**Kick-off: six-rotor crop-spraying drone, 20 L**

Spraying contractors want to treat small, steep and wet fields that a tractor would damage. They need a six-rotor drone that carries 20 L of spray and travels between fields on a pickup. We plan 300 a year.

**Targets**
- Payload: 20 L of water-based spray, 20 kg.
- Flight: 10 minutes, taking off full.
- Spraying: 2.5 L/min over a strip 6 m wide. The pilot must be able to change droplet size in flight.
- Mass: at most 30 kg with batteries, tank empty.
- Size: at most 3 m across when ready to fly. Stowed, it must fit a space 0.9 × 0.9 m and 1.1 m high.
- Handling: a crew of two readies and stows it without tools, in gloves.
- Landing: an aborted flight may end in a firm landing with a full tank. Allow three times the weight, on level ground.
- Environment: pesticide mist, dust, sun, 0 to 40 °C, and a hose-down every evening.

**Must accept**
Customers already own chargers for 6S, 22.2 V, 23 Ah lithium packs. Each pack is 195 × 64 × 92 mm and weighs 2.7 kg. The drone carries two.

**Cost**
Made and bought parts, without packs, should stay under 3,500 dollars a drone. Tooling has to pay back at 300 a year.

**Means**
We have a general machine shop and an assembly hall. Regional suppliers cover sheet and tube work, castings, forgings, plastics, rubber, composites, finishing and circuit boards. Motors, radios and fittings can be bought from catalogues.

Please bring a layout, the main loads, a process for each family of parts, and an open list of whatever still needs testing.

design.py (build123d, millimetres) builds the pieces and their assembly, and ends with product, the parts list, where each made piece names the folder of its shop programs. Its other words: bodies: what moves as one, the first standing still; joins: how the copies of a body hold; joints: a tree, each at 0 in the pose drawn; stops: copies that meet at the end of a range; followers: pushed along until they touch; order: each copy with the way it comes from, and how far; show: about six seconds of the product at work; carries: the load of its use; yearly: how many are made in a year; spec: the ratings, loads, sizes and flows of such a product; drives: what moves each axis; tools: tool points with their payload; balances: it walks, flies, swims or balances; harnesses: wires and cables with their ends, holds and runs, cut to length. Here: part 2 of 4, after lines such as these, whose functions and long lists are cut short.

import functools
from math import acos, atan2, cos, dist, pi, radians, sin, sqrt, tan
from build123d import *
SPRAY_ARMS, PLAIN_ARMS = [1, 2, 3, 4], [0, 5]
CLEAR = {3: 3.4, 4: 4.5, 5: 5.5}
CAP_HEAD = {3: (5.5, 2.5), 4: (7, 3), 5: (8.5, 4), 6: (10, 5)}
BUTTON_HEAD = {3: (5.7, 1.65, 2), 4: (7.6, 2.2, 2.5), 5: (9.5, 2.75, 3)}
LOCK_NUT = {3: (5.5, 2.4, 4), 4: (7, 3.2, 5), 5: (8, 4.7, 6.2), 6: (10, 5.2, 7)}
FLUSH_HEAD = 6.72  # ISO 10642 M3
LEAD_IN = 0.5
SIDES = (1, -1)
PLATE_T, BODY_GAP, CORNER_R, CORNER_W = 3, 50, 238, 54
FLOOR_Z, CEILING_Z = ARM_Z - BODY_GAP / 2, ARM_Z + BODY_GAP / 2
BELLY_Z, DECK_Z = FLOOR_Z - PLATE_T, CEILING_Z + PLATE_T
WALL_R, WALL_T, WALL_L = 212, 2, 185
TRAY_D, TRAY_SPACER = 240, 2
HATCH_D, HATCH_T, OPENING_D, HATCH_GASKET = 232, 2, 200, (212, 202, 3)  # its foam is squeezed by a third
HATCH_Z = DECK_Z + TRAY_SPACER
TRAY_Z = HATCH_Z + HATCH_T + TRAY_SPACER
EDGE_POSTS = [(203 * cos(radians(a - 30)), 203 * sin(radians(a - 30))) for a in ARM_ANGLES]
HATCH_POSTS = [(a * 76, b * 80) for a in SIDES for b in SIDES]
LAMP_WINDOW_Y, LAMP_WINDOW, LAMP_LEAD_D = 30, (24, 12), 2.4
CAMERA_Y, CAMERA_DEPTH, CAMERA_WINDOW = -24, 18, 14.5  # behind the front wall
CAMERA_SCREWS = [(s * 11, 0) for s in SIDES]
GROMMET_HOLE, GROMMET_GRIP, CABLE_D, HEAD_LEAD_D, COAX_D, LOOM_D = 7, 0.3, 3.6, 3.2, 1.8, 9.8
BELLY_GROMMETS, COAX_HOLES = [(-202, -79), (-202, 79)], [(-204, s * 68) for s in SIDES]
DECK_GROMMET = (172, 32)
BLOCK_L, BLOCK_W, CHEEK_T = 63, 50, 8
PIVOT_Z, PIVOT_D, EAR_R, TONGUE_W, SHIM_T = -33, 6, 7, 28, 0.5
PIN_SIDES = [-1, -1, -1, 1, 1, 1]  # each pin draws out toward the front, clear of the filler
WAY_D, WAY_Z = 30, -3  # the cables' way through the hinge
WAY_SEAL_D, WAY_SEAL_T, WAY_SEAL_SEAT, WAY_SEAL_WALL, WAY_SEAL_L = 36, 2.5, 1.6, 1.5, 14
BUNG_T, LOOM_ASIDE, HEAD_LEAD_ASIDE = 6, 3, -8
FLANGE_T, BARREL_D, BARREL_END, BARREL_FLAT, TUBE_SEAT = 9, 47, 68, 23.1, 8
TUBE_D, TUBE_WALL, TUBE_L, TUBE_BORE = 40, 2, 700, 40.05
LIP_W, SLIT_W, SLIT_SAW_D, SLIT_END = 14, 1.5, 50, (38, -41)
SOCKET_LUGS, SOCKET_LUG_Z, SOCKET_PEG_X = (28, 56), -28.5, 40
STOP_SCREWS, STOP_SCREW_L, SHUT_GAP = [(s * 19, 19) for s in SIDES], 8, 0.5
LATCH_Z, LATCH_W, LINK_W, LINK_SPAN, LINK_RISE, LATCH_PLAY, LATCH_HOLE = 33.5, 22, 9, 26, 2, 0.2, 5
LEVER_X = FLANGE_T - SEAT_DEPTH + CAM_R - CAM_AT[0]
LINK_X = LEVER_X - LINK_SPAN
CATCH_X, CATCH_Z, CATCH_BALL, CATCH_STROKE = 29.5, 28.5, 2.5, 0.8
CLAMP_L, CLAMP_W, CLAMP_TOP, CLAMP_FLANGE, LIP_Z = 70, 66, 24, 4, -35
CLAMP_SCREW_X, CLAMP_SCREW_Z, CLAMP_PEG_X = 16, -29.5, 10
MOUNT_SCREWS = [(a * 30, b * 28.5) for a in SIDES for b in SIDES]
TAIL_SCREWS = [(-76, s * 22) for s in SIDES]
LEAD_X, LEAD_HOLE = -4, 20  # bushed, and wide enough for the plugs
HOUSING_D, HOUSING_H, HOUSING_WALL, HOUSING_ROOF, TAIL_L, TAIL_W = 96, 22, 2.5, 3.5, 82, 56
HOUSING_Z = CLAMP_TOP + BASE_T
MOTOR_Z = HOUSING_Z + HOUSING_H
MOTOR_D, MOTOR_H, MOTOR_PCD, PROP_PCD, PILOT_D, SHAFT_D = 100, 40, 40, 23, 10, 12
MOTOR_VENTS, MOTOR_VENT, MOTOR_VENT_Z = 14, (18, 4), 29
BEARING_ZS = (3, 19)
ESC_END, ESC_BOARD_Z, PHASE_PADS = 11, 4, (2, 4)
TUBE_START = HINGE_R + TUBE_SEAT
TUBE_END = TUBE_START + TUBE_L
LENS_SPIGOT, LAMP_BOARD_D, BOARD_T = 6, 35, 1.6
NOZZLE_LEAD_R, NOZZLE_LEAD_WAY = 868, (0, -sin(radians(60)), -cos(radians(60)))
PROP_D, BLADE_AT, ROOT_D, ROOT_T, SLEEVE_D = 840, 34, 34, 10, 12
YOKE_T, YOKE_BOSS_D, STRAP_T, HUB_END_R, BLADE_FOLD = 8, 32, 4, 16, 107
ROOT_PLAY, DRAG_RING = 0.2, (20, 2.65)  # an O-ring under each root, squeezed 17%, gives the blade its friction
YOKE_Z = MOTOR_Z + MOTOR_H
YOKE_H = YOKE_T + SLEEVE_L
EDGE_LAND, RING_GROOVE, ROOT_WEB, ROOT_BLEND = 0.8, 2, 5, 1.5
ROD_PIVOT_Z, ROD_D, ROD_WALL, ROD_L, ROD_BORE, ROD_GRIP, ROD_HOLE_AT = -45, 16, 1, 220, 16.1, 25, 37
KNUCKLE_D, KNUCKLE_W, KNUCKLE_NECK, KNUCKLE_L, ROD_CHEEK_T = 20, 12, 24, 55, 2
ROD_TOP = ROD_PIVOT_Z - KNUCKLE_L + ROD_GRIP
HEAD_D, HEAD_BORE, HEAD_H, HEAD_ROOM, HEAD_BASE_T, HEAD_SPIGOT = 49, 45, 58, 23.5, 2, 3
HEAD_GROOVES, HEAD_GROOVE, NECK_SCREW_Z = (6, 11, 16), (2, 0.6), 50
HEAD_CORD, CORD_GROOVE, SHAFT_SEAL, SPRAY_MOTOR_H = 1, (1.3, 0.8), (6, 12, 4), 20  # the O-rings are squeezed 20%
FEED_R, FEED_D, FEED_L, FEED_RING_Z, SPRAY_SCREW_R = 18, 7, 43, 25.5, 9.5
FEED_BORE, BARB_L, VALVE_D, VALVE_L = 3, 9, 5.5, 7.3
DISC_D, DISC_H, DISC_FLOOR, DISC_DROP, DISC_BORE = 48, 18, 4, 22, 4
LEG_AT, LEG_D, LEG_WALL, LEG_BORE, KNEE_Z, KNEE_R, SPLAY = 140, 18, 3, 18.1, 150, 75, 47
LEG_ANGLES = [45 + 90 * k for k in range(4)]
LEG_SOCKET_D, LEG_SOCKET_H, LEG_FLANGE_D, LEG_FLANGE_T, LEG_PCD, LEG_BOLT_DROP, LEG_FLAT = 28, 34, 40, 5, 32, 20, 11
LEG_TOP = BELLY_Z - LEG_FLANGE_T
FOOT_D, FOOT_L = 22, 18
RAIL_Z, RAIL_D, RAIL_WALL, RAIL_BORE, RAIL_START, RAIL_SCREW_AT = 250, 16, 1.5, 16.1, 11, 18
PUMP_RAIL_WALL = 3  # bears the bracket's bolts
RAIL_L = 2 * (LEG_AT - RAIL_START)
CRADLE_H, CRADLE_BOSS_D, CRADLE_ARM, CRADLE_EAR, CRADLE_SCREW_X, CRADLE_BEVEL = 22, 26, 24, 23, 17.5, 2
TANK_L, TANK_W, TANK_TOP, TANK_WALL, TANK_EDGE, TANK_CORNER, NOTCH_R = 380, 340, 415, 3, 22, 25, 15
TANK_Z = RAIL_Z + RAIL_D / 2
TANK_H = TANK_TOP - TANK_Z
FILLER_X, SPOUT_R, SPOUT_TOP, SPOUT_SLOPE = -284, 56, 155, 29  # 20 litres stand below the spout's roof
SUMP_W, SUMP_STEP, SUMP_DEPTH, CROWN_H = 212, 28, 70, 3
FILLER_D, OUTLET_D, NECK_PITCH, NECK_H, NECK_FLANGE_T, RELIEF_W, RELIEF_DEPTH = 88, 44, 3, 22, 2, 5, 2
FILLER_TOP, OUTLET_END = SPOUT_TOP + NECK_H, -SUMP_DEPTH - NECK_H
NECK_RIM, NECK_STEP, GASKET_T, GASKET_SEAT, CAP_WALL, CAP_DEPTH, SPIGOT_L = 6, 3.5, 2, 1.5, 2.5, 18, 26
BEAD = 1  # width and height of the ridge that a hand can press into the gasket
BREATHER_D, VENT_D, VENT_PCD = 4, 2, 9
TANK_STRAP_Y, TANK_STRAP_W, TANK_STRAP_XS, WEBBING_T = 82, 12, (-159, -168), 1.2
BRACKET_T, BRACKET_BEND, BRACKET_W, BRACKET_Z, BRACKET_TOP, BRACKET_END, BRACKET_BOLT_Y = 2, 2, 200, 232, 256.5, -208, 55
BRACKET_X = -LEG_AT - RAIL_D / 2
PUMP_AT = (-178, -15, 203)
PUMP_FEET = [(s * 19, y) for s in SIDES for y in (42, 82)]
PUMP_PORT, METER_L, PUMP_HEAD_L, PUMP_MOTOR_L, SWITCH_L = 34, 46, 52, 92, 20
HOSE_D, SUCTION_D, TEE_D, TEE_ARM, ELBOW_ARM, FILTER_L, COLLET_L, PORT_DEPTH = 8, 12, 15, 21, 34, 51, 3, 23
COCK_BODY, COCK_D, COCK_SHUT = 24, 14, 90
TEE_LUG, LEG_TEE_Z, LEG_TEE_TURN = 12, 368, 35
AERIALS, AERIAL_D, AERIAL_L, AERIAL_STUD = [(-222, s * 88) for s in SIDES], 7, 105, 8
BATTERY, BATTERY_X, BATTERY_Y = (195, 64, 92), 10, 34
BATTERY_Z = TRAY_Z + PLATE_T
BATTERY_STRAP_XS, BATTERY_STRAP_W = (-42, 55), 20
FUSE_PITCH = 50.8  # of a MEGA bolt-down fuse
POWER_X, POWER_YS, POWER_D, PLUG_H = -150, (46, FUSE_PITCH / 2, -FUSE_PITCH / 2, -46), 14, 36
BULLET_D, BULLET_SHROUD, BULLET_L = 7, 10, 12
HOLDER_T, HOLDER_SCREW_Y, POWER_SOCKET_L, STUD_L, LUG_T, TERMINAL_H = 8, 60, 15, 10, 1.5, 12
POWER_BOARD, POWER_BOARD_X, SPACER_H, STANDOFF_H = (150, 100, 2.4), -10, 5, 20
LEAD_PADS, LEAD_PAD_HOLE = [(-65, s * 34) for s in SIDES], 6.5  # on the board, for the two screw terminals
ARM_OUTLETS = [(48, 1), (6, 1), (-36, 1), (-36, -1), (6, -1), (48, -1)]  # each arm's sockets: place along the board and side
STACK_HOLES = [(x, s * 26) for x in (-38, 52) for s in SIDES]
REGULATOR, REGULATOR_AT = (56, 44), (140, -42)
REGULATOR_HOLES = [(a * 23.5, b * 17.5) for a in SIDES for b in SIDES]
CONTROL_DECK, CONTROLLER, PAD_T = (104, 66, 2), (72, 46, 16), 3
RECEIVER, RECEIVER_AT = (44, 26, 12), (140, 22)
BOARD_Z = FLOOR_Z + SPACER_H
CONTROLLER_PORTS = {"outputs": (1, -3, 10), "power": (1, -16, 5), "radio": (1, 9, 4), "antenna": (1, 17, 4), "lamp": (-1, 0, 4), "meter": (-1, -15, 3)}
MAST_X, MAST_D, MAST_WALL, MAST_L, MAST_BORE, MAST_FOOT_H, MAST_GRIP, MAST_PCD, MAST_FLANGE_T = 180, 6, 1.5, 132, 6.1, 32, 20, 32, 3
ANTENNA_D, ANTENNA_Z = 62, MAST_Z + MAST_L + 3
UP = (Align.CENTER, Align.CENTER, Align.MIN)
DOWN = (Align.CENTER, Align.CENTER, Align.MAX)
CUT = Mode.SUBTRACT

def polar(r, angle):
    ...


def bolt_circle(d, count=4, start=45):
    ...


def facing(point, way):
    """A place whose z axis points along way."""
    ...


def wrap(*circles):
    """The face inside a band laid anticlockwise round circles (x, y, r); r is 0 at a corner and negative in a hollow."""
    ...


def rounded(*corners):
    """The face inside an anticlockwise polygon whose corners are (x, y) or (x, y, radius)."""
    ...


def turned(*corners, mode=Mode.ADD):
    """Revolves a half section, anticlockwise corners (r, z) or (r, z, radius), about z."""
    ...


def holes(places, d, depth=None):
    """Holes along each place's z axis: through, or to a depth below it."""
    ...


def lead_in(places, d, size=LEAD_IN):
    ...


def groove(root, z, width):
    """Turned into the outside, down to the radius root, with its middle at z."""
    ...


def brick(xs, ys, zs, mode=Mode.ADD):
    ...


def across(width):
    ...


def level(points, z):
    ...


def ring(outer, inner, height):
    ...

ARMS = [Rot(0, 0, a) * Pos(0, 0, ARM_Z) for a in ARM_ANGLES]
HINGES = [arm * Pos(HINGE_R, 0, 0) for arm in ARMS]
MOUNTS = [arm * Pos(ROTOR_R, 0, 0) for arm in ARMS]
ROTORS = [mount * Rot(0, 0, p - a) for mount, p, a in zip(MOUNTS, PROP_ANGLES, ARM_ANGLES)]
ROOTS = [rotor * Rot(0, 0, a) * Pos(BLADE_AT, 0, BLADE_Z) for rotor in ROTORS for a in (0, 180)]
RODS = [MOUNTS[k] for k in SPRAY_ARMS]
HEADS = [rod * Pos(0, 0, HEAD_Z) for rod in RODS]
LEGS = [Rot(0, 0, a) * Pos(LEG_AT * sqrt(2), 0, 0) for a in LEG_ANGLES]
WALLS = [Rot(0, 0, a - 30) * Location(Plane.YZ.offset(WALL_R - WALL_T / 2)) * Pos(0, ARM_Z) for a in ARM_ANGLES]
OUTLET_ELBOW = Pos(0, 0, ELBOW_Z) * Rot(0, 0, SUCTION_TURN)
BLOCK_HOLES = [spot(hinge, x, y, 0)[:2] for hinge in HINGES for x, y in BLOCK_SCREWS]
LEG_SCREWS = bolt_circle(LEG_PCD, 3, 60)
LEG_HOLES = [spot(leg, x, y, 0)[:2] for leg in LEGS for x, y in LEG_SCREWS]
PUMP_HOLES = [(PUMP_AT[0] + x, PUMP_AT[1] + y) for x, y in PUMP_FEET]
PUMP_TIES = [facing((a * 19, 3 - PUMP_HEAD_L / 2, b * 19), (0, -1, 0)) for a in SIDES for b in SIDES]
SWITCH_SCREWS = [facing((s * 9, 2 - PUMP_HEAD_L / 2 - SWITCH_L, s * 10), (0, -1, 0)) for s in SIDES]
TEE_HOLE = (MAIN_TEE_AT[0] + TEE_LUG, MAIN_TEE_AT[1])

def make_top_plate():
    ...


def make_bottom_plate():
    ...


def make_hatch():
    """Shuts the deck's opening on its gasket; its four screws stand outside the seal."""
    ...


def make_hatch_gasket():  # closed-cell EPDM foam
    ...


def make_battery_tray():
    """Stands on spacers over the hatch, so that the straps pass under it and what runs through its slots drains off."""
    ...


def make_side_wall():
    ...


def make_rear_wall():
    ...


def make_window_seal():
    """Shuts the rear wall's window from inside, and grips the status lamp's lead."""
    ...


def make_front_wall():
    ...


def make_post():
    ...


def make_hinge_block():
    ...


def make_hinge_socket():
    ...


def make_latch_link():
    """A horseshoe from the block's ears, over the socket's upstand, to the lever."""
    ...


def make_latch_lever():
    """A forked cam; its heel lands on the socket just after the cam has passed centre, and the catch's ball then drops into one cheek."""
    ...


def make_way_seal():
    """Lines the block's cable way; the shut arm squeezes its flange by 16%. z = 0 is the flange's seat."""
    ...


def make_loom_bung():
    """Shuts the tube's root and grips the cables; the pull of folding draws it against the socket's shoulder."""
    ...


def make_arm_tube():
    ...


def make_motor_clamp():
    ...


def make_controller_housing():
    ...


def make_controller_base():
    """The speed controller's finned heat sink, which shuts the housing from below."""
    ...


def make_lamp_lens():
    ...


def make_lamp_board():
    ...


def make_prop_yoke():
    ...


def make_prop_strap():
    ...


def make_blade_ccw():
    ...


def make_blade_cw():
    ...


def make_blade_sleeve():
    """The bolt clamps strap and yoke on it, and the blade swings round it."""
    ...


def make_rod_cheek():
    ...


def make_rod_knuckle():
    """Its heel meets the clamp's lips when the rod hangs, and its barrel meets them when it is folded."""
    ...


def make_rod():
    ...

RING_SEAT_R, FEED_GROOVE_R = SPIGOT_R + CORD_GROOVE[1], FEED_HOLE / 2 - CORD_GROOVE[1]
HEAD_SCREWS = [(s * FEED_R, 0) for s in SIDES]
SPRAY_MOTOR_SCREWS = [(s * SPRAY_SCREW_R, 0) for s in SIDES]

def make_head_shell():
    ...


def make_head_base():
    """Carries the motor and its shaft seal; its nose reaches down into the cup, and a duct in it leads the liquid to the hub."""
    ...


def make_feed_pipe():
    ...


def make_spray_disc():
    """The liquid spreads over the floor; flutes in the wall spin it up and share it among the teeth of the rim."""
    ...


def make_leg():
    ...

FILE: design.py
def make_leg_socket():
    with BuildPart() as part:
        turned((0, -LEG_SOCKET_H), (LEG_SOCKET_D / 2, -LEG_SOCKET_H), (LEG_SOCKET_D / 2, -LEG_FLANGE_T), (LEG_FLANGE_D / 2, -LEG_FLANGE_T), (LEG_FLANGE_D / 2, 0), (0, 0))
        mouth, bolt = facing((0, 0, -LEG_SOCKET_H), (0, 0, -1)), facing((0, 0, -LEG_BOLT_DROP), (-1, 0, 0))
        holes([mouth], LEG_BORE, LEG_SOCKET_H - LEG_FLANGE_T)
        lead_in([mouth], LEG_BORE)
        holes(LEG_SCREWS, 3)
        holes([bolt], 4)
        holes([bolt], CLEAR[4], LEG_SOCKET_D)
        holes([bolt * Pos(0, 0, -LEG_FLAT)], 8, LEG_SOCKET_D)
    return part.part


def make_foot():
    with BuildPart() as part:
        turned((0, -FOOT_D / 2), (FOOT_D / 2, -FOOT_D / 2, FOOT_D / 2), (FOOT_D / 2 - 0.4, FOOT_L), (LEG_D / 2 - 0.3, FOOT_L), (LEG_D / 2 - 0.5, 0),
               (LEG_D / 2 - LEG_WALL - 1, 0), (LEG_D / 2 - LEG_WALL - 1.5, -6, 4), (0, -6))
    return part.part


def make_cradle_corner():
    """Clamps a leg and takes the ends of two rails; its bevels keep it clear of the tank."""
    half, ear, boss, tip = CRADLE_H / 2, LIP_W / 2, CRADLE_BOSS_D / 2, CRADLE_BEVEL + 0.2
    with BuildPart() as part:
        plan = rounded((-CRADLE_ARM, half, tip), (-CRADLE_ARM, -half, tip), (-half, -half, 3.5), (-half, -CRADLE_ARM, tip), (half, -CRADLE_ARM, tip), (half, -ear, 3.2),
                       (CRADLE_EAR, -ear, tip), (CRADLE_EAR, ear, tip), (half, ear, 3.2), (ear - 1, boss, 9), (-ear, boss, 9), (-half - 1, half, 9))
        extrude(plan, half, both=True)
        chamfer(part.edges().group_by(Axis.Z)[0] + part.edges().group_by(Axis.Z)[-1], CRADLE_BEVEL)
        holes([(0, 0)], LEG_BORE)
        lead_in([facing((0, 0, s * half), (0, 0, s)) for s in SIDES], LEG_BORE)
        mouths = [facing((-CRADLE_ARM, 0, 0), (-1, 0, 0)), facing((0, -CRADLE_ARM, 0), (0, -1, 0))]
        holes(mouths, RAIL_BORE, CRADLE_ARM - RAIL_START)
        lead_in(mouths, RAIL_BORE)
        holes([(-RAIL_SCREW_AT, 0), (0, -RAIL_SCREW_AT)], 3)
        holes([(-RAIL_SCREW_AT, 0), (0, -RAIL_SCREW_AT)], CLEAR[3], half)
        screw = facing((CRADLE_SCREW_X, 0, 0), (0, -1, 0))
        holes([screw], 4)
        holes([screw], CLEAR[4], LIP_W)
        brick((0, CRADLE_EAR), across(SLIT_W), across(CRADLE_H), CUT)
    return part.part


def make_rail(wall=RAIL_WALL):
    with BuildPart() as part:
        with BuildSketch(Plane.XZ):
            Circle(RAIL_D / 2)
            Circle(RAIL_D / 2 - wall, mode=CUT)
        extrude(amount=RAIL_L / 2, both=True)
        holes([(0, s * (LEG_AT - RAIL_SCREW_AT)) for s in SIDES], CLEAR[3])
    return part.part


def make_pump_rail():
    rail = make_rail(PUMP_RAIL_WALL)
    with BuildPart() as part:
        add(rail)
        holes([facing((0, s * BRACKET_BOLT_Y, 0), (1, 0, 0)) for s in SIDES], CLEAR[4])
    return part.part


def make_pump_bracket():
    """An angle behind the rear rail, with an ear for each aerial; its origin is the outside corner."""
    reach, rise, t = BRACKET_END - BRACKET_X, BRACKET_TOP - BRACKET_Z, BRACKET_T
    with BuildPart() as part:
        side = rounded((reach, 0), (0, 0, BRACKET_BEND + t), (0, rise), (-t, rise), (-t, t, BRACKET_BEND), (reach, t))
        extrude(Plane.XZ * side, BRACKET_W / 2, both=True)
        ears = [(x - BRACKET_X, y) for x, y in AERIALS]
        with BuildSketch():
            for x, y in ears:
                add(wrap((x, y, BRACKET_W / 2 - abs(y)), (reach, y, BRACKET_W / 2 - abs(y))))
        extrude(amount=t)
        holes(ears, 6.4)
        holes([facing((0, s * BRACKET_BOLT_Y, RAIL_Z - BRACKET_Z), (1, 0, 0)) for s in SIDES], CLEAR[4])
        holes([(x - BRACKET_X, y) for x, y in PUMP_HOLES], CLEAR[4])
        holes([(TEE_HOLE[0] - BRACKET_X, TEE_HOLE[1])], CLEAR[3])
        with BuildSketch(), Locations(*[(x - BRACKET_X, s * TANK_STRAP_Y) for x in TANK_STRAP_XS for s in SIDES]):
            SlotCenterToCenter(TANK_STRAP_W, 3.5, rotation=90)
        extrude(amount=t, mode=CUT)
    return part.part


# ---------------------------------------------------------------- tank
@functools.cache
def tank_body(inset=0):
    """The tank's outside, or with an inset the room inside it: a cross between the legs, a sump and a filler."""
    front, side, notch, corner, hollow = TANK_L / 2 - inset, TANK_W / 2 - inset, LEG_AT - NOTCH_R - inset, TANK_CORNER - inset, NOTCH_R + inset
    quarter = [(front, notch, corner), (notch, notch, hollow), (notch, side, corner)]
    half = quarter + [(-x, y, r) for x, y, r in reversed(quarter)]
    with BuildPart() as spout:
        extrude(wrap((FILLER_X, 0, SPOUT_R - inset), (-LEG_AT + 20, 0, SPOUT_R + 16 - inset)), SPOUT_TOP - inset)
        slope = Plane((-TANK_L / 2, 0, 14), z_dir=(sin(radians(SPOUT_SLOPE)), 0, cos(radians(SPOUT_SLOPE))))
        split(bisect_by=slope.offset(inset))
        split(bisect_by=Plane.YZ.offset(-TANK_L / 2 + TANK_EDGE - 2), keep=Keep.BOTTOM)
        end = spout.faces().sort_by(Axis.X)[-1]
        caps = [f for f in spout.faces().filter_by(GeomType.PLANE) if abs(f.normal_at().Z) > 0.5]
        fillet([e for f in caps for e in f.edges() if e not in end.edges()], 9 - inset)
    with BuildPart() as part:
        extrude(Pos(0, 0, inset) * rounded(*half, *[(-x, -y, r) for x, y, r in half]), TANK_H - 2 * inset)
        fillet(part.edges().group_by(Axis.Z)[0] + part.edges().group_by(Axis.Z)[-1], TANK_EDGE - inset)
        sump = [(2 * TANK_WALL, SUMP_W, 40, inset), (-SUMP_STEP + 0.6 * inset, SUMP_W - 8, 36, inset), (-SUMP_DEPTH + inset, 62, 28, 0.3 * inset)]
        crown = [(TANK_H - inset, SUMP_W, 40, 0), (TANK_H + CROWN_H - inset, SUMP_W - 24, 28, 0)]  # stiffens the top
        for rows in (sump, crown):
            for z, width, r, less in rows:
                with BuildSketch(Plane.XY.offset(z)):
                    RectangleRounded(width - 2 * less, width - 2 * less, r - less)
            loft(ruled=True)
        add(spout.part)
        fillet(part.edges(Select.NEW), 2 + inset)
        floor = part.faces().filter_by(Plane.XY).sort_by(Axis.Z)[1]
        fillet(floor.inner_wires()[0].edges(), 2 + inset)
    return part.part


def make_tank():
    outside, room = tank_body(), tank_body(TANK_WALL)
    with BuildPart() as part:
        add(outside)
        add(room, mode=CUT)
        holes([(FILLER_X, 0, SPOUT_TOP)], FILLER_D - 2 * NECK_STEP, 2 * TANK_WALL)
        holes([facing((0, 0, -SUMP_DEPTH), (0, 0, -1))], OUTLET_D - 2 * NECK_STEP, 2 * TANK_WALL)
    return part.part


def neck_foot(thread):
    """The spigot that enters the tank's wall and the flange that is spin-welded to it."""
    spigot, flange = thread / 2 - NECK_STEP, thread / 2 + CAP_WALL
    return [(spigot - LEAD_IN, -TANK_WALL), (spigot, LEAD_IN - TANK_WALL), (spigot, 0), (flange, 0), (flange, NECK_FLANGE_T)]


def neck_top(thread):
    """From the thread's chamfer over the sealing bead to the bore."""
    r, bore, foot = thread / 2, thread / 2 - NECK_RIM, NECK_H - BEAD
    return [(r, foot - 1), (r - 1, foot), (bore + 3 * BEAD, foot), (bore + 2 * BEAD, NECK_H), (bore + BEAD, NECK_H), (bore, foot)]


def tank_neck(thread):
    r, root, relief = thread / 2, thread / 2 - RELIEF_DEPTH, NECK_FLANGE_T + RELIEF_W
    with BuildPart() as part:
        turned((r - NECK_RIM, -TANK_WALL), *neck_foot(thread), (root, NECK_FLANGE_T), (root, relief), (r, relief), *neck_top(thread))
    return part.part


def make_filler_neck():
    return tank_neck(FILLER_D)


def make_outlet_neck():
    return tank_neck(OUTLET_D)


def screw_cap(thread, ribs):
    """A ribbed cap, open downward; z = 0 is the face that presses the gasket."""
    r = thread / 2
    with BuildPart() as part:
        turned((r, -CAP_DEPTH), (r + CAP_WALL + 0.3, -CAP_DEPTH), (r + CAP_WALL, CAP_WALL, 2.5), (0, CAP_WALL), (0, 0),
               (r - RELIEF_DEPTH, 0), (r - RELIEF_DEPTH, -GASKET_SEAT), (r, -GASKET_SEAT))
        with Locations((0, 0, -CAP_DEPTH)), PolarLocations(r + CAP_WALL - 0.4, ribs):
            Cone(1.8, 1.4, CAP_DEPTH, align=UP)
    return part.part


def make_filler_cap():
    cap = screw_cap(FILLER_D, 16)
    with BuildPart() as part:
        add(cap)
        holes([(0, 0)], BREATHER_D)
        holes(bolt_circle(VENT_PCD), VENT_D)
    return part.part


# for a 12 mm push-in fitting to ISO 14743
OUTLET_STEM = [(SUCTION_D / 2, CAP_WALL), (SUCTION_D / 2, CAP_WALL + SPIGOT_L - LEAD_IN), (SUCTION_D / 2 - LEAD_IN, CAP_WALL + SPIGOT_L)]


def make_outlet_cap():
    cap = screw_cap(OUTLET_D, 10)
    with BuildPart() as part:
        add(cap)
        turned((0, CAP_WALL), *OUTLET_STEM, (0, CAP_WALL + SPIGOT_L))
        Cone(4.2, 3.9, CAP_WALL + SPIGOT_L, align=UP, mode=CUT)
    return part.part


def make_filler_gasket():
    return ring(FILLER_D - 2 * RELIEF_DEPTH + 0.6, FILLER_D - 2 * (NECK_RIM + BEAD), GASKET_T)


def make_outlet_gasket():
    return ring(OUTLET_D - 2 * RELIEF_DEPTH, OUTLET_D - 2 * (NECK_RIM + BEAD), GASKET_T)


# ---------------------------------------------------------------- antenna and boards
MAST_FOOT = [(8, MAST_FLANGE_T), (8, 18), (4.5, MAST_FOOT_H)]
MAST_SEAT = [(4.5, -12), (4.5, -3), (16, 1), (16, 3)]


def make_mast_foot():
    with BuildPart() as part:
        cross = [circle for a in LEG_ANGLES for circle in ((*polar(MAST_PCD / 2, a), 4.5), (*polar(13, a + 45), -4))]
        extrude(wrap(*cross), MAST_FLANGE_T)
        turned((0, MAST_FLANGE_T), *MAST_FOOT, (0, MAST_FOOT_H))
        holes([(0, 0, MAST_FOOT_H)], MAST_BORE, MAST_GRIP)
        holes(bolt_circle(MAST_PCD), CLEAR[3])
    return part.part


def make_mast():
    return ring(MAST_D, MAST_D - 2 * MAST_WALL, MAST_L)


def make_mast_seat():
    with BuildPart() as part:
        turned((MAST_BORE / 2, MAST_SEAT[0][1]), *MAST_SEAT, (0, MAST_SEAT[-1][1]), (0, 0), (MAST_BORE / 2, 0))
    return part.part


def make_power_board():
    with BuildPart() as part:
        with BuildSketch():
            RectangleRounded(*POWER_BOARD[:2], 3)
        extrude(amount=POWER_BOARD[2])
        holes(STACK_HOLES, 3.2)
        holes(LEAD_PADS, LEAD_PAD_HOLE)
    return part.part


def make_regulator_board():
    with BuildPart() as part:
        with BuildSketch():
            RectangleRounded(*REGULATOR, 3)
        extrude(amount=BOARD_T)
        holes(REGULATOR_HOLES, 3.2)
    return part.part


# ---------------------------------------------------------------- bought: fasteners
def key_socket(top, flats, depth):
    with BuildSketch(Plane.XY.offset(top), mode=Mode.PRIVATE) as key:
        RegularPolygon(flats / 2, 6, major_radius=False)
    extrude(key.sketch, -depth, mode=CUT)


@functools.cache
def cap_screw(d, length):
    head, key = CAP_HEAD[d]
    with BuildPart() as part:
        turned((0, -length), (d / 2, -length), (d / 2, 0), (head / 2, 0), (head / 2, d), (0, d))
        key_socket(d, key, 0.55 * d)
    return part.part


@functools.cache
def button_screw(d, length):
    head, height, key = BUTTON_HEAD[d]
    with BuildPart() as part:
        turned((0, -length), (d / 2, -length), (d / 2, 0), (head / 2, 0), (0.46 * head, 0.4 * height), (0.22 * head, height), (0, height))
        key_socket(height, key, 0.6 * height)
    return part.part


@functools.cache
def lock_nut(d):
    flats, hexagon, height = LOCK_NUT[d]
    with BuildPart() as part:
        with BuildSketch():
            RegularPolygon(flats / 2, 6, major_radius=False)
        extrude(amount=hexagon)
        Cylinder(0.45 * flats, height, align=UP)
        holes([(0, 0)], d)
    return part.part


def make_flush_screw():
    r = FLUSH_HEAD / 2
    with BuildPart() as part:
        turned((0, -10), (1.5, -10), (1.5, 1.5 - r), (r, 0), (0, 0))
        key_socket(0, 2, 1.3)
    return part.part


def shoulder_screw(d, length, thread_l, head, key):
    """Its thread is one size under its ground shoulder."""
    r, core, end = d / 2 - 0.02, (d - 1) / 2, -length - thread_l
    with BuildPart() as part:
        turned((0, end), (core, end), (core, -length), (r, -length), (r, 0), (head[0] / 2, 0), (head[0] / 2, head[1]), (0, head[1]))
        key_socket(head[1], key, 2.5)
    return part.part


def make_hinge_pin():  # ISO 7379
    return shoulder_screw(PIVOT_D, BLOCK_W, 9.5, (10, 4.5), 3)


def make_latch_bolt():
    return shoulder_screw(LATCH_HOLE, LATCH_W, 7, (8, 4), 2.5)


def make_catch_plunger():
    with BuildPart() as part:
        Cylinder(2, LINK_W, align=DOWN)
        holes([(0, 0)], CATCH_BALL + 0.04, LINK_W - 2)
        brick(across(4), across(0.6), (-LINK_W, 1 - LINK_W), CUT)
    return part.part


def make_catch_ball():
    with BuildPart() as part:
        with Locations((0, 0, CATCH_STROKE - CATCH_BALL / 2)):
            Sphere(CATCH_BALL / 2)
    return part.part


def make_shaft_seal():
    """Its lip faces the liquid."""
    shaft, r, width = SHAFT_SEAL[0] / 2, SHAFT_SEAL[1] / 2 + 0.08, SHAFT_SEAL[2]
    with BuildPart() as part:
        turned((shaft - 0.15, 1 - width), (shaft + 0.9, 0.4 - width), (shaft + 1.2, -1.2), (r - 1, -1.2), (r - 1, -width), (r, -width), (r, 0), (shaft + 0.5, 0))
    return part.part


def make_stop_screw():
    with BuildPart() as part:
        turned((0, -STOP_SCREW_L), (1.9, -STOP_SCREW_L), (2.5, 0.6 - STOP_SCREW_L), (2.5, 0), (0, 0))
        key_socket(0, 2.5, 3)
    return part.part


def standoff(height):
    with BuildPart() as part:
        with BuildSketch():
            RegularPolygon(2.75, 6, major_radius=False)
        extrude(amount=height)
        holes([(0, 0)], 3)
    return part.part


def grommet(cable=None):
    """For walls to 3 mm, and blind where no cable passes; z = 0 is the wall's outer face."""
    r, bore = GROMMET_HOLE / 2, (cable - GROMMET_GRIP) / 2 if cable else 0
    with BuildPart() as part:
        turned((bore, -4), (r + 0.8, -4), (r + 0.8, -3), (r, -3), (r, 0), (r + 1.5, 0), (r + 1.5, 1.5, 1), (bore, 1.5))
    return part.part


def make_lead_bush():
    r = LEAD_HOLE / 2 - 0.1
    with BuildPart() as part:
        turned((8.75, -8.5), (r, -8.5), (r, 0), (r + 1.6, 0), (r + 1.6, 1.5), (8.75, 1.5, 1))
    return part.part


def make_tie_mount():
    with BuildPart() as part:
        Box(19, 19, 1.5, align=UP)
        Box(9, 12, 5, align=UP)
        brick(across(5), across(12), (1.5, 3.5), CUT)
    return part.part


def make_tee_tie():
    """A cable tie round a leg and the tee beside it."""
    apart = (LEG_D + TEE_D) / 2
    with BuildPart() as part:
        extrude(wrap((0, 0, LEG_D / 2 + 1), (apart, 0, TEE_D / 2 + 1)), 2, both=True)
        brick((apart + TEE_D / 2, apart + TEE_D / 2 + 5), across(5), across(6))
        extrude(wrap((0, 0, LEG_D / 2), (apart, 0, TEE_D / 2)), 3, both=True, mode=CUT)
    return part.part


def make_battery_strap():
    width, height = BATTERY[1], BATTERY[2] + PLATE_T
    with BuildPart() as part:
        for grow, mode in ((WEBBING_T, Mode.ADD), (0, CUT)):
            y = width / 2 + grow
            loop = rounded((-y, -grow, grow), (y, -grow, grow), (y, height + grow, 6 + grow), (-y, height + grow, 6 + grow))
            extrude(Plane.YZ * loop, BATTERY_STRAP_W / 2, both=True, mode=mode)
    return part.part


def make_tank_strap():
    """Runs round the tank's rear face, with an eye through the bottom plate and one through the pump bracket."""
    inner, outer = TANK_STRAP_XS
    t, bend, low, high = WEBBING_T, TANK_EDGE - TANK_L / 2, BRACKET_Z + BRACKET_T - TANK_Z, BELLY_Z - TANK_Z
    with BuildPart() as part:
        with BuildSketch(Plane.XZ):
            add(wrap((outer + t / 2, high - t, 0), (outer - t / 2, high - t, 0), (bend, TANK_H - TANK_EDGE, TANK_EDGE + t), (bend, TANK_EDGE, TANK_EDGE + t),
                     (outer - t / 2, low + t, 0), (outer + t / 2, low + t, 0), (bend, TANK_EDGE, -TANK_EDGE), (bend, TANK_H - TANK_EDGE, -TANK_EDGE)))
            for z, sheet in ((high + PLATE_T / 2, PLATE_T), (low - BRACKET_T / 2, BRACKET_T)):
                with Locations(((inner + outer) / 2, z)):
                    Rectangle(inner - outer + t, sheet + 2 * t)
                    Rectangle(inner - outer - t, sheet, mode=CUT)
        extrude(amount=TANK_STRAP_W / 2, both=True)
    return part.part


# ---------------------------------------------------------------- bought: drives
def make_motor_base():
    with BuildPart() as part:
        turned((14, 0), (44, 0), (46, 2), (46, 5), (43, 5), (43, 3), (25, 3), (25, 8), (17, 8), (17, 27), (14, 27), (14, BEARING_ZS[1]), (12, BEARING_ZS[1]),
               (12, BEARING_ZS[0] + 8), (14, BEARING_ZS[0] + 8))
        holes(bolt_circle(MOTOR_PCD), 4)
    return part.part


def make_motor_stator():
    """36 wound teeth on a spoked hub."""
    with BuildPart() as part:
        Cylinder(31, 14)
        with PolarLocations(36, 36):
            Box(12, 4.6, 19)
        with PolarLocations(43, 36):
            Box(2, 6, 14)
        holes([(0, 0)], 34)
        holes(bolt_circle(47, 8), 9)
    return part.part


def make_motor_bearing():  # 6001-2RS
    with BuildPart() as part:
        r = SHAFT_D / 2
        turned((r, 0), (8.5, 0), (8.5, 0.5), (12, 0.5), (12, 0), (14, 0), (14, 8), (12, 8), (12, 7.5), (8.5, 7.5), (8.5, 8), (r, 8))
    return part.part


def make_motor_bell():
    """The bell with its 42 magnets, the vents in its shoulder, its shaft and the ring that keeps it."""
    r, shaft, low, high = MOTOR_D / 2, SHAFT_D / 2 - 0.02, BEARING_ZS[0], BEARING_ZS[1] + 8
    with BuildPart() as part:
        turned((0, 1), (8, 1), (8, low - 0.05), (shaft, low - 0.05), (shaft, high), (8, high), (8, 29), (18, 29), (18, 32), (r - 2.5, 30), (r - 2.5, 6), (r, 6), (r, 33, 3),
               (18, 36), (18, MOTOR_H), (PILOT_D / 2 - 0.03, MOTOR_H), (PILOT_D / 2 - 0.03, MOTOR_H + 4, 0.5), (0, MOTOR_H + 4))
        with Locations((0, 0, 18)), PolarLocations(r - 3.8, 42):
            Box(3, 5.4, 15)
        with Locations((0, 0, MOTOR_VENT_Z)), PolarLocations(r, MOTOR_VENTS):
            Box(10, *MOTOR_VENT, mode=CUT)
        holes(level(bolt_circle(PROP_PCD), MOTOR_H), 3, 9)
    return part.part


def make_speed_controller():
    """A heat spreader over the transistors, the board, its processor and two capacitors."""
    with BuildPart() as part:
        brick((-68, -18), across(32), (0, ESC_BOARD_Z))
        brick((-69, ESC_END), across(34), (ESC_BOARD_Z, ESC_BOARD_Z + BOARD_T))
        brick((-30, -20), across(10), (ESC_BOARD_Z, ESC_BOARD_Z + 3))
        brick((PHASE_PADS[0] - 8, PHASE_PADS[0] + 8), (PHASE_PADS[1] - 6, PHASE_PADS[1]), (ESC_BOARD_Z, ESC_BOARD_Z + 7))
        with Locations(*[(-52, s * 8, ESC_BOARD_Z + 7.5) for s in SIDES]):
            Cylinder(6.25, 30, rotation=(0, 90, 0))
    return part.part


def make_spray_motor():
    with BuildPart() as part:
        turned((3, 0), (14, 0), (14, SPRAY_MOTOR_H, 1), (0, SPRAY_MOTOR_H), (0, 16), (3, 16))
        holes([facing((x, y, 0), (0, 0, -1)) for x, y in SPRAY_MOTOR_SCREWS], 3, 6)
    return part.part


SPRAY_SHOULDER = DISC_FLOOR - DISC_DROP - HEAD_SPIGOT
SPRAY_THREAD, SPRAY_TIP = SPRAY_SHOULDER - DISC_FLOOR + 1.2, SPRAY_SHOULDER - DISC_FLOOR - 6


def make_spray_shaft():
    """A ground seat centres the disc, and a key in the shaft's end holds it against the nut."""
    seat = DISC_BORE / 2 - 0.005
    with BuildPart() as part:
        turned((0, SPRAY_TIP), (2, SPRAY_TIP), (2, SPRAY_THREAD), (seat, SPRAY_THREAD), (seat, SPRAY_SHOULDER), (2.98, SPRAY_SHOULDER), (2.98, 16), (0, 16))
        key_socket(SPRAY_TIP + 2.5, 2, 2.5)
    return part.part


def make_pump_motor():
    """Lies along y from the head, with a foot on top."""
    rise, face = BRACKET_Z - PUMP_AT[2], Plane.XZ.offset(-PUMP_HEAD_L / 2)
    with BuildPart() as part:
        with BuildSketch(face):
            RectangleRounded(48, 48, 18)
        extrude(amount=-PUMP_MOTOR_L)
        fillet(part.edges().group_by(Axis.Y)[-1], 6)
        with BuildSketch(face):
            RectangleRounded(50, 50, 8)
        extrude(amount=-8)
        holes(PUMP_TIES, 3, PUMP_HEAD_L + 4.5)
        brick(across(50), (34, 90), (rise - 12, rise - 4))
        with Locations(*level(PUMP_FEET, rise)):
            Cylinder(5.5, 6, align=DOWN)
        holes(level(PUMP_FEET, rise), 4, 10)
        holes([face], 6, 80)
    return part.part


def make_pump_head():
    with BuildPart() as part:
        with BuildSketch(Plane.XZ):
            RectangleRounded(50, 50, 8)
        extrude(amount=PUMP_HEAD_L / 2, both=True)
        Cylinder(11, 2 * PUMP_PORT, rotation=(0, 90, 0))
        with Locations(facing((PUMP_PORT, 0, 0), (1, 0, 0))):
            Cylinder(SUCTION_D / 2, PORT_DEPTH, align=UP)
        holes([facing((0, 0, 0), (1, 0, 0))], 8)
        holes([facing((-PUMP_PORT, 0, 0), (-1, 0, 0))], SUCTION_D, 12)
        holes([facing((0, PUMP_HEAD_L / 2, 0), (0, 1, 0))], 38, 14)  # the wobble plate's room
        holes(PUMP_TIES, CLEAR[3])
        holes([tie * Pos(0, 0, 3) for tie in PUMP_TIES], 6.5, 3)
        holes(SWITCH_SCREWS, 3, SWITCH_L + 7)
    return part.part


def make_pump_switch():
    with BuildPart() as part:
        brick(across(28), (-PUMP_HEAD_L / 2 - SWITCH_L, -PUMP_HEAD_L / 2), across(30))
        fillet(part.edges().filter_by(Axis.Y), 4)
        holes(SWITCH_SCREWS, CLEAR[3])
        holes([screw * Pos(0, 0, 2) for screw in SWITCH_SCREWS], 6.5, 2)
    return part.part


def make_pump_shaft():
    with BuildPart() as part:
        with Locations(facing((0, 19, 0), (0, 1, 0))):
            Cylinder(2.98, 87, align=UP)
            Cylinder(16, 5, rotation=(5, 0, 0))
    return part.part


# ---------------------------------------------------------------- bought: plumbing
def make_flow_meter():
    with BuildPart() as part:
        turned((3, -12), (SUCTION_D / 2, -12), (SUCTION_D / 2, 0), (12, 0, 1), (12, 28, 3), (TEE_D / 2, 30), (TEE_D / 2, METER_L), (HOSE_D / 2, METER_L), (HOSE_D / 2, 32), (3, 32))
    return part.part


def make_collet():
    """The blue release ring of a push-in port."""
    with BuildPart() as part:
        turned((HOSE_D / 2, 0), (5.5, 0), (5.5, 1.5), (7, 1.5), (7, COLLET_L), (HOSE_D / 2, COLLET_L))
    return part.part


TEE_PORTS = [facing(Vector(way) * TEE_ARM, way) for way in ((1, 0, 0), (0, 1, 0), (0, -1, 0))]


def make_tee():
    """Its run lies along y and its branch along x, with a lug behind."""
    with BuildPart() as part:
        Cylinder(TEE_D / 2 - 0.5, 2 * TEE_ARM, rotation=(90, 0, 0))
        with Locations(TEE_PORTS[0]):
            Cylinder(TEE_D / 2 - 1.5, TEE_ARM, align=DOWN)
        with Locations(*TEE_PORTS):
            Cylinder(TEE_D / 2, 12, align=DOWN)
        brick((-TEE_LUG - 4, 0), across(9), (-TEE_D / 2, -TEE_D / 2 + 4))
        holes([(-TEE_LUG, 0)], CLEAR[3])
        holes(TEE_PORTS, HOSE_D, 11)
        holes(TEE_PORTS[1:2], 6)
        holes(TEE_PORTS[:1], 5, TEE_ARM)
    return part.part


def angle_fitting(body):
    """Push-in ports along +z and +x, each with its release collar."""
    ports = [facing(Vector(way) * ELBOW_ARM, way) for way in ((0, 0, 1), (1, 0, 0))]
    with BuildPart() as part:
        Box(body, body, body)
        fillet(part.edges(), 4)
        with Locations(*ports):
            Cylinder(7.5, ELBOW_ARM - 5, align=DOWN)
            Cylinder(9.5, COLLET_L / 2, align=DOWN)
            with Locations((0, 0, -COLLET_L)):
                Cylinder(10, 17, align=DOWN)
        holes(ports, SUCTION_D, PORT_DEPTH)
        holes(ports[:1], 7.8, ELBOW_ARM + 5)
        holes(ports[1:], 7.5, ELBOW_ARM)
    return part.part


def make_elbow():
    return angle_fitting(18)


def make_outlet_valve():
    """Shuts the tank while the filter is cleaned, and drains it with the filter off."""
    body = angle_fitting(COCK_BODY)
    with BuildPart() as part:
        add(body)
        holes([facing((8, 0, 0), (1, 0, 0))], COCK_D, COCK_BODY)
    return part.part


def make_valve_plug():
    with BuildPart() as part:
        with Locations(facing((8, 0, 0), (1, 0, 0))):
            Cylinder(COCK_D / 2 - 0.02, COCK_BODY, align=DOWN)
        brick((-COCK_BODY / 2 - 10, -COCK_BODY / 2 - 1), across(34), across(6))
        holes([facing((8, 0, 0), (1, 0, 0))], 7.5, 8)
        holes([(0, 0, COCK_D)], 7.8, COCK_D + 4)
    return part.part


def make_breather():
    """An umbrella valve that lets air into the tank."""
    with BuildPart() as part:
        r = BREATHER_D / 2
        turned((0, -2), (7, -0.6), (7, 0), (r, 0), (r, CAP_WALL), (r + 0.6, CAP_WALL), (r - 0.4, CAP_WALL + 1.2), (0, CAP_WALL + 1.2))
    return part.part


def make_drip_valve():
    """Shuts when the pump stops, so that the tank can't siphon, and its bore shares the flow evenly. Its ribs bite into the pipe."""
    with BuildPart() as part:
        Cylinder(VALVE_D / 2 - 0.1, VALVE_L, align=UP)
        with Locations(*[(0, 0, z) for z in (1, 3, 5)]):
            Cylinder(VALVE_D / 2 + 0.045, 1.2)
        holes([(0, 0)], 1.4)
    return part.part


def make_filter():
    with BuildPart() as part:
        r = SUCTION_D / 2
        turned((4, -PORT_DEPTH), (r, -PORT_DEPTH), (r, 2), (19, 2, 5), (19, 28, 5), (9, 28), (9, FILTER_L), (r, FILTER_L), (r, FILTER_L - PORT_DEPTH), (4, FILTER_L - PORT_DEPTH), (4, 25), (16, 25), (16, 5), (4, 5))
    return part.part


# ---------------------------------------------------------------- bought: electrics
def make_battery():
    with BuildPart() as part:
        Box(*BATTERY, align=UP)
        fillet(part.edges(), 6)
    return part.part


def panel_contact():
    """What the red and the black half share: a collar under the deck, at z = 0, and a stud below flats for a second spanner."""
    r, flats = POWER_D / 2, 3 - POWER_SOCKET_L
    turned((0, -POWER_SOCKET_L - STUD_L), (3, -POWER_SOCKET_L - STUD_L), (3, -POWER_SOCKET_L), (r, -POWER_SOCKET_L), (r, -2), (r + 1.5, -2), (r + 1.5, 0), (r, 0), (r, PLATE_T), (0, PLATE_T))
    for s in SIDES:
        brick(across(POWER_D), (s * 6, s * POWER_D), (-POWER_SOCKET_L, flats), CUT)


def bullet_socket(place):
    """The female contact, in a nose that stands out along the place's z axis."""
    with Locations(place):
        Cylinder(BULLET_SHROUD / 2 - 0.1, BULLET_L, align=UP)
        Cylinder(BULLET_D / 2, BULLET_L, align=UP, mode=CUT)


def bullet_pin(place):
    """The male contact, sunk in a well under the place."""
    holes([place], BULLET_SHROUD, BULLET_L)
    with Locations(place * Pos(0, 0, -1)):
        Cylinder(BULLET_D / 2, BULLET_L, align=DOWN)


def make_power_socket():
    """Takes a red plug. Red and black are of opposite sexes and can't be crossed."""
    with BuildPart() as part:
        panel_contact()
        bullet_socket(Pos(0, 0, PLATE_T))
    return part.part


def make_power_pin():
    """Takes a black plug."""
    with BuildPart() as part:
        panel_contact()
        bullet_pin(Pos(0, 0, PLATE_T))
    return part.part

def power_plug(contact):
    with BuildPart() as part:
        turned((0, 0), (7.5, 0), (7.5, 26), (5.5, PLUG_H), (0, PLUG_H))
        for z in (11, 15, 19, 23):
            groove(7, z, 1.5)
        contact(facing((0, 0, 0), (0, 0, -1)))
    return part.part


def make_red_plug():
    return power_plug(bullet_pin)


def make_black_plug():
    return power_plug(bullet_socket)


def make_main_fuse():
    """The series link between the packs; z = 0 is the top of its tags."""
    with BuildPart() as part:
        with BuildSketch():
            RectangleRounded(16, FUSE_PITCH + 17, 2)
        extrude(amount=-LUG_T)
        with Locations((0, 0, -LUG_T / 2)):
            Box(19, 29, 11)
        holes([(0, y) for y in across(FUSE_PITCH)], 6.6)
    return part.part


def make_power_terminal():
    """Reflowed into the board with its other parts."""
    with BuildPart() as part:
        Box(13, 13, TERMINAL_H, align=UP)
        Cylinder(LEAD_PAD_HOLE / 2 - 0.05, POWER_BOARD[2], align=DOWN)
        holes([(0, 0, TERMINAL_H)], 6, TERMINAL_H - 1.5)
    return part.part


def make_balance_plug():
    with BuildPart() as part:
        Box(16, 20, 6, align=UP)
        with GridLocations(0, 12, 1, 2):
            Box(12, 1.2, 7, align=UP)
    return part.part


def cased(size, corner):
    with BuildPart() as part:
        with BuildSketch():
            RectangleRounded(*size[:2], corner)
        extrude(amount=size[2])
        chamfer(part.edges().group_by(Axis.Z)[-1], 0.8)
    return part.part


def make_flight_controller():
    case = cased(CONTROLLER, 2)
    with BuildPart() as part:
        add(case)
        for end, y, pins in CONTROLLER_PORTS.values():
            with Locations((end * CONTROLLER[0] / 2, y, CONTROLLER[2] / 2)):
                Box(6.4, 1.25 * pins + 1.5, 4.4, mode=CUT)
    return part.part


def make_receiver():
    case = cased(RECEIVER, 2)
    with BuildPart() as part:
        add(case)
        with Locations(*[(s * RECEIVER[0] / 2, 0, RECEIVER[2] / 2) for s in SIDES]):
            Box(6.4, 6.5, 4.4, mode=CUT)
    return part.part


def make_status_lamp():
    case = cased((26, 30, 9), 3)
    with BuildPart() as part:
        add(case)
        turned((0, 8), (3.5, 8), (3.5, 11, 1.8), (0, 11))
        brick((10, 13), across(8), (3, 6), CUT)
    return part.part


def make_camera():
    case, front = cased((34, 26, CAMERA_DEPTH), 3), CAMERA_DEPTH + WALL_T + 1
    with BuildPart() as part:
        add(case)
        turned((0, CAMERA_DEPTH), (7, CAMERA_DEPTH), (7, front), (6, front), (5, front - 1.5), (0, front - 0.5))
        holes(level(CAMERA_SCREWS, CAMERA_DEPTH), 3, 6)
    return part.part


def make_antenna():
    with BuildPart() as part:
        turned((0, 0), (ANTENNA_D / 2, 0, 3), (ANTENNA_D / 2, 9, 5), (16, 14, 30), (0, 14))
    return part.part


def make_aerial():
    """A sleeve dipole that hangs from its hollow stud."""
    r = AERIAL_D / 2
    with BuildPart() as part:
        turned((0, -AERIAL_L), (r - 1, -AERIAL_L, 2), (r, -20), (5, -16), (5, 0), (3, 0), (3, BRACKET_T + AERIAL_STUD), (0, BRACKET_T + AERIAL_STUD))
    return part.part


# ---------------------------------------------------------------- assembly
X, Y, Z = Vector(1, 0, 0), Vector(0, 1, 0), Vector(0, 0, 1)
BODY_POSTS = EDGE_POSTS + HATCH_POSTS
LAMP_BOARD_R = TUBE_END - LENS_SPIGOT - BOARD_T
CHEEK_Y = LIP_W / 2 + ROD_CHEEK_T
ROOT_SEAT = Pos(0, 0, -ROOT_T / 2 - ROOT_PLAY - SHIM_T)
CAMERA = WALLS[0] * Pos(CAMERA_Y, 0, -CAMERA_DEPTH)
FILLER_CAP = Pos(FILLER_X, 0, TANK_Z + FILLER_TOP + 0.8 * GASKET_T)
OUTLET_CAP = facing((0, 0, TANK_Z + OUTLET_END - 0.8 * GASKET_T), -Z)
METER = facing(Vector(PUMP_AT) - X * PUMP_PORT, -X)
FILTER = OUTLET_ELBOW * facing(X * ELBOW_ARM, X)
STATUS_LAMP = WALLS[3] * Pos(-4, 0, WALL_T)
TUBE_OUTLETS = [arm * facing(X * NOZZLE_LEAD_R, NOZZLE_LEAD_WAY) * Pos(0, 0, TUBE_D / 2) for arm in ARMS]
TUBE_GROMMETS = [TUBE_OUTLETS[k] for k in SPRAY_ARMS]
BLIND_GROMMETS = [TUBE_OUTLETS[k] for k in PLAIN_ARMS]  # keep the spray out of the arms that carry no nozzle
ROD_GROMMETS = [rod * facing((0, -ROD_D / 2, ROD_TOP - ROD_HOLE_AT), -Y) for rod in RODS]
BODY_GROMMETS = [Pos(*DECK_GROMMET, DECK_Z), *[facing((x, y, BELLY_Z), -Z) for x, y in BELLY_GROMMETS]]
COAX_GROMMETS = [facing((x, y, BELLY_Z), -Z) for x, y in COAX_HOLES]
WINDOW_SEAL = WALLS[3] * Pos(-LAMP_WINDOW_Y, 0, -GASKET_T)
BUNGS = [h * Location(Plane((TUBE_SEAT + BUNG_T / 2, 0, 0), Y * s, X * s)) * Pos(0, 0, -BUNG_T / 2) for h, (_, s) in zip(HINGES, ARM_OUTLETS)]
CATCHES = [h * facing((CATCH_X, LINK_W / 2, CATCH_Z), Y) for h in HINGES]
TERMINALS = [Pos(POWER_BOARD_X + x, y, BOARD_Z + POWER_BOARD[2]) for x, y in LEAD_PADS]


def at(places, piece):
    return [place * piece for place in places]


def each(frames, *places):
    return [frame * place for frame in frames for place in places]


def above(points, z):
    return [Pos(x, y, z) for x, y in points]


def below(points, z):
    return [facing((x, y, z), -Z) for x, y in points]


if __name__ == "__main__":
    assembly = Compound(children=[
        Pos(0, 0, BELLY_Z) * make_bottom_plate(),  # Bottom plate-1
        Pos(0, 0, CEILING_Z) * make_top_plate(),  # Top plate-1
        Pos(0, 0, HATCH_Z) * make_hatch(),  # Hatch-1
        Pos(0, 0, DECK_Z) * make_hatch_gasket(),  # Hatch gasket-1
        *at(above(HATCH_POSTS, DECK_Z) + above(HATCH_POSTS, HATCH_Z + HATCH_T), ring(7, 3.2, TRAY_SPACER)),  # Tray spacer
        Pos(0, 0, TRAY_Z) * make_battery_tray(),  # Battery tray-1
        WALLS[0] * make_front_wall(),  # Front wall-1
        WALLS[3] * make_rear_wall(),  # Rear wall-1
        WINDOW_SEAL * make_window_seal(),  # Window seal-1
        *at(WALLS[1:3] + WALLS[4:], make_side_wall()),  # Side wall
        *at(above(BODY_POSTS, FLOOR_Z), make_post()),  # Post
        *at(below(BODY_POSTS, BELLY_Z), button_screw(3, 10)),  # Post screw
        *at(above(HATCH_POSTS, BATTERY_Z), cap_screw(3, 20)),  # Hatch screw
        *at(HINGES, make_hinge_block()),  # Hinge block
        *at(below(BLOCK_HOLES, BELLY_Z), button_screw(3, 10)),  # Block screw
        *at(above(BLOCK_HOLES + EDGE_POSTS, DECK_Z), make_flush_screw()),  # Flush screw
        *at(each(HINGES, facing((-WAY_SEAL_SEAT, 0, WAY_Z), X)), make_way_seal()),  # Way seal
        *at(BUNGS, make_loom_bung()),  # Loom bung
        *at(HINGES, make_hinge_socket()),  # Hinge socket
        *at([h * facing((0, s * BLOCK_W / 2, PIVOT_Z), Y * s) for h, s in zip(HINGES, PIN_SIDES)], make_hinge_pin()),  # Hinge pin
        *at([h * facing((0, -s * BLOCK_W / 2, PIVOT_Z), Y * -s) for h, s in zip(HINGES, PIN_SIDES)], lock_nut(5)),  # Hinge nut
        *at(each(HINGES, *[facing((0, s * TONGUE_W / 2, PIVOT_Z), Y * s) for s in SIDES]), ring(12, PIVOT_D + 0.2, SHIM_T)),  # Hinge washer
        *at(each(HINGES, *[facing((x, LIP_W / 2, SOCKET_LUG_Z), Y) for x in SOCKET_LUGS]), cap_screw(4, 14)),  # Socket screw
        *at(each(HINGES, *[facing((SOCKET_PEG_X, s * BARREL_FLAT, 0), Y * s) for s in SIDES]), button_screw(3, 5)),  # Root screw
        *at(each(HINGES, *[facing((STOP_SCREW_L, y, z), X) for y, z in STOP_SCREWS]), make_stop_screw()),  # Stop screw
        *at(each(HINGES, Pos(LINK_X, 0, LATCH_Z)), make_latch_link()),  # Latch link
        *at(each(HINGES, Pos(LEVER_X, 0, LATCH_Z)), make_latch_lever()),  # Latch lever
        *at(each(HINGES, *[facing((x, LATCH_W / 2, LATCH_Z), Y) for x in (LINK_X, LEVER_X)]), make_latch_bolt()),  # Latch bolt
        *at(each(HINGES, *[facing((x, -LATCH_W / 2, LATCH_Z), -Y) for x in (LINK_X, LEVER_X)]), lock_nut(4)),  # Latch nut
        *at(CATCHES, make_catch_plunger()),  # Catch plunger
        *at(CATCHES, make_catch_ball()),  # Catch ball
        *at(each(ARMS, Pos(TUBE_START, 0, 0)), make_arm_tube()),  # Arm tube
        *at(MOUNTS, make_motor_clamp()),  # Motor clamp
        *at(each(MOUNTS, *[facing((a * CLAMP_PEG_X, s * (BARREL_D + 1) / 2, 0), Y * s) for s in SIDES for a in SIDES]), button_screw(3, 6)),  # Tip screw
        *at([MOUNTS[k] * facing((s * CLAMP_SCREW_X, LIP_W / 2, CLAMP_SCREW_Z), Y) for k in PLAIN_ARMS for s in SIDES], cap_screw(4, 20)),  # Clamp bolt
        *at(each(RODS, *[facing((s * CLAMP_SCREW_X, CHEEK_Y, CLAMP_SCREW_Z), Y) for s in SIDES]), cap_screw(4, 25)),  # Cheek bolt
        *at([m * facing((s * CLAMP_SCREW_X, -CHEEK_Y if k in SPRAY_ARMS else -LIP_W / 2, CLAMP_SCREW_Z), -Y) for k, m in enumerate(MOUNTS) for s in SIDES], lock_nut(4)),  # Clamp nut
        *at(each(MOUNTS, Pos(0, 0, CLAMP_TOP)), make_controller_base()),  # Controller base
        *at(each(MOUNTS, Pos(LEAD_X, 0, HOUSING_Z)), make_lead_bush()),  # Lead bush
        *at(each(MOUNTS, Pos(0, 0, HOUSING_Z)), make_speed_controller()),  # Speed controller
        *at(each(MOUNTS, Pos(0, 0, HOUSING_Z)), make_controller_housing()),  # Controller housing
        *at(each(MOUNTS, *below(MOUNT_SCREWS, CLAMP_TOP - CLAMP_FLANGE)), cap_screw(4, 14)),  # Mount screw
        *at(each(MOUNTS, *below(TAIL_SCREWS, CLAMP_TOP)), button_screw(3, 10)),  # Tail screw
        *at(each(MOUNTS, *below(bolt_circle(MOTOR_PCD), MOTOR_Z - HOUSING_ROOF)), button_screw(4, 10)),  # Motor screw
        *at(each(MOUNTS, Pos(0, 0, MOTOR_Z)), make_motor_base()),  # Motor base
        *at(each(MOUNTS, Pos(0, 0, MOTOR_Z + 18)), make_motor_stator()),  # Motor stator
        *at(each(MOUNTS, *[Pos(0, 0, MOTOR_Z + z) for z in BEARING_ZS]), make_motor_bearing()),  # Motor bearing
        *at(each(ROTORS, Pos(0, 0, MOTOR_Z)), make_motor_bell()),  # Motor bell
        *at(each(ROTORS, Pos(0, 0, YOKE_Z)), make_prop_yoke()),  # Prop yoke
        *at(each(ROTORS, Pos(0, 0, YOKE_Z + YOKE_H)), make_prop_strap()),  # Prop strap
        *at(each(ROTORS, *above(bolt_circle(PROP_PCD), YOKE_Z + YOKE_H + STRAP_T)), button_screw(3, 30)),  # Yoke screw
        *at([root for k, root in enumerate(ROOTS) if k % 4 > 1], make_blade_ccw()),  # Blade CCW
        *at([root for k, root in enumerate(ROOTS) if k % 4 < 2], make_blade_cw()),  # Blade CW
        *at(each(ROOTS, ROOT_SEAT), make_blade_sleeve()),  # Blade sleeve
        *at(each(ROOTS, ROOT_SEAT, Pos(0, 0, ROOT_T / 2)), ring(2 * HUB_END_R, SLEEVE_D + 0.2, SHIM_T)),  # Blade washer
        *at(each(ROOTS, Pos(0, 0, (RING_GROOVE - ROOT_T - ROOT_PLAY) / 2)), Torus(sum(DRAG_RING) / 2, DRAG_RING[1] / 2)),  # Drag ring
        *at(each(ROOTS, Pos(0, 0, ROOT_T / 2 + SHIM_T + STRAP_T)), button_screw(5, 25)),  # Blade bolt
        *at(each(ARMS, facing((TUBE_END, 0, 0), X)), make_lamp_lens()),  # Lamp lens
        *at(each(ARMS, Location(Plane.YZ.offset(LAMP_BOARD_R))), make_lamp_board()),  # Lamp board
        *at(each(RODS, *[Pos(0, y, ROD_PIVOT_Z) * Rot(90, 0, 0) for y in (CHEEK_Y, -LIP_W / 2)]), make_rod_cheek()),  # Rod cheek
        *at(each(RODS, Pos(0, 0, ROD_PIVOT_Z)), make_rod_knuckle()),  # Rod knuckle
        *at(each(RODS, *[facing((0, s * KNUCKLE_W / 2, ROD_PIVOT_Z), Y * s) for s in SIDES]), ring(10, 5.3, 1)),  # Rod washer
        *at(each(RODS, facing((0, CHEEK_Y, ROD_PIVOT_Z), Y)), button_screw(5, 25)),  # Rod bolt
        *at(each(RODS, facing((0, -CHEEK_Y, ROD_PIVOT_Z), -Y)), lock_nut(5)),  # Rod nut
        *at(each(RODS, Pos(0, 0, ROD_TOP)), make_rod()),  # Rod
        *at(HEADS, make_head_shell()),  # Head shell
        *at(HEADS, make_head_base()),  # Head base
        *at(each(HEADS, Pos(0, 0, HEAD_CORD)), Torus((HEAD_BORE + HEAD_CORD) / 2, HEAD_CORD / 2)),  # Head ring
        *at(each(HEADS, Pos(0, FEED_R, FEED_RING_Z)), Torus(FEED_GROOVE_R + HEAD_CORD / 2, HEAD_CORD / 2)),  # Feed ring
        *at(each(HEADS, Pos(0, 0, HEAD_SPIGOT)), make_shaft_seal()),  # Shaft seal
        *at(each(HEADS, facing((0, -KNUCKLE_D / 2, NECK_SCREW_Z), -Y)), button_screw(3, 4)),  # Neck screw
        *at(each(HEADS, *below(HEAD_SCREWS, -HEAD_BASE_T)), button_screw(3, 30)),  # Head screw
        *at(each(HEADS, Pos(0, FEED_R, 0)), make_feed_pipe()),  # Feed pipe
        *at(each(HEADS, Pos(0, FEED_R, 0)), make_drip_valve()),  # Drip valve
        *at(each(HEADS, Pos(0, 0, HEAD_SPIGOT)), make_spray_motor()),  # Spray motor
        *at(each(HEADS, Pos(0, 0, HEAD_SPIGOT)), make_spray_shaft()),  # Spray shaft
        *at(each(HEADS, *below(SPRAY_MOTOR_SCREWS, -HEAD_BASE_T)), button_screw(3, 10)),  # Spray motor screw
        *at(each(HEADS, Pos(0, 0, -DISC_DROP)), make_spray_disc()),  # Spray disc
        *at(each(HEADS, *below([(0, 0)], -DISC_DROP)), lock_nut(4)),  # Disc nut
        *at(TUBE_GROMMETS + ROD_GROMMETS, grommet(HEAD_LEAD_D)),  # Arm grommet
        *at(BLIND_GROMMETS, grommet()),  # Blind grommet
        *at(BODY_GROMMETS, grommet(CABLE_D)),  # Body grommet
        *at(COAX_GROMMETS, grommet(COAX_D)),  # Coax grommet
        *at(each(LEGS, Pos(0, 0, BELLY_Z)), make_leg_socket()),  # Leg socket
        *at(above(LEG_HOLES, FLOOR_Z), button_screw(3, 8)),  # Leg socket screw
        *at(each(LEGS, Pos(0, 0, LEG_TOP)), make_leg()),  # Leg
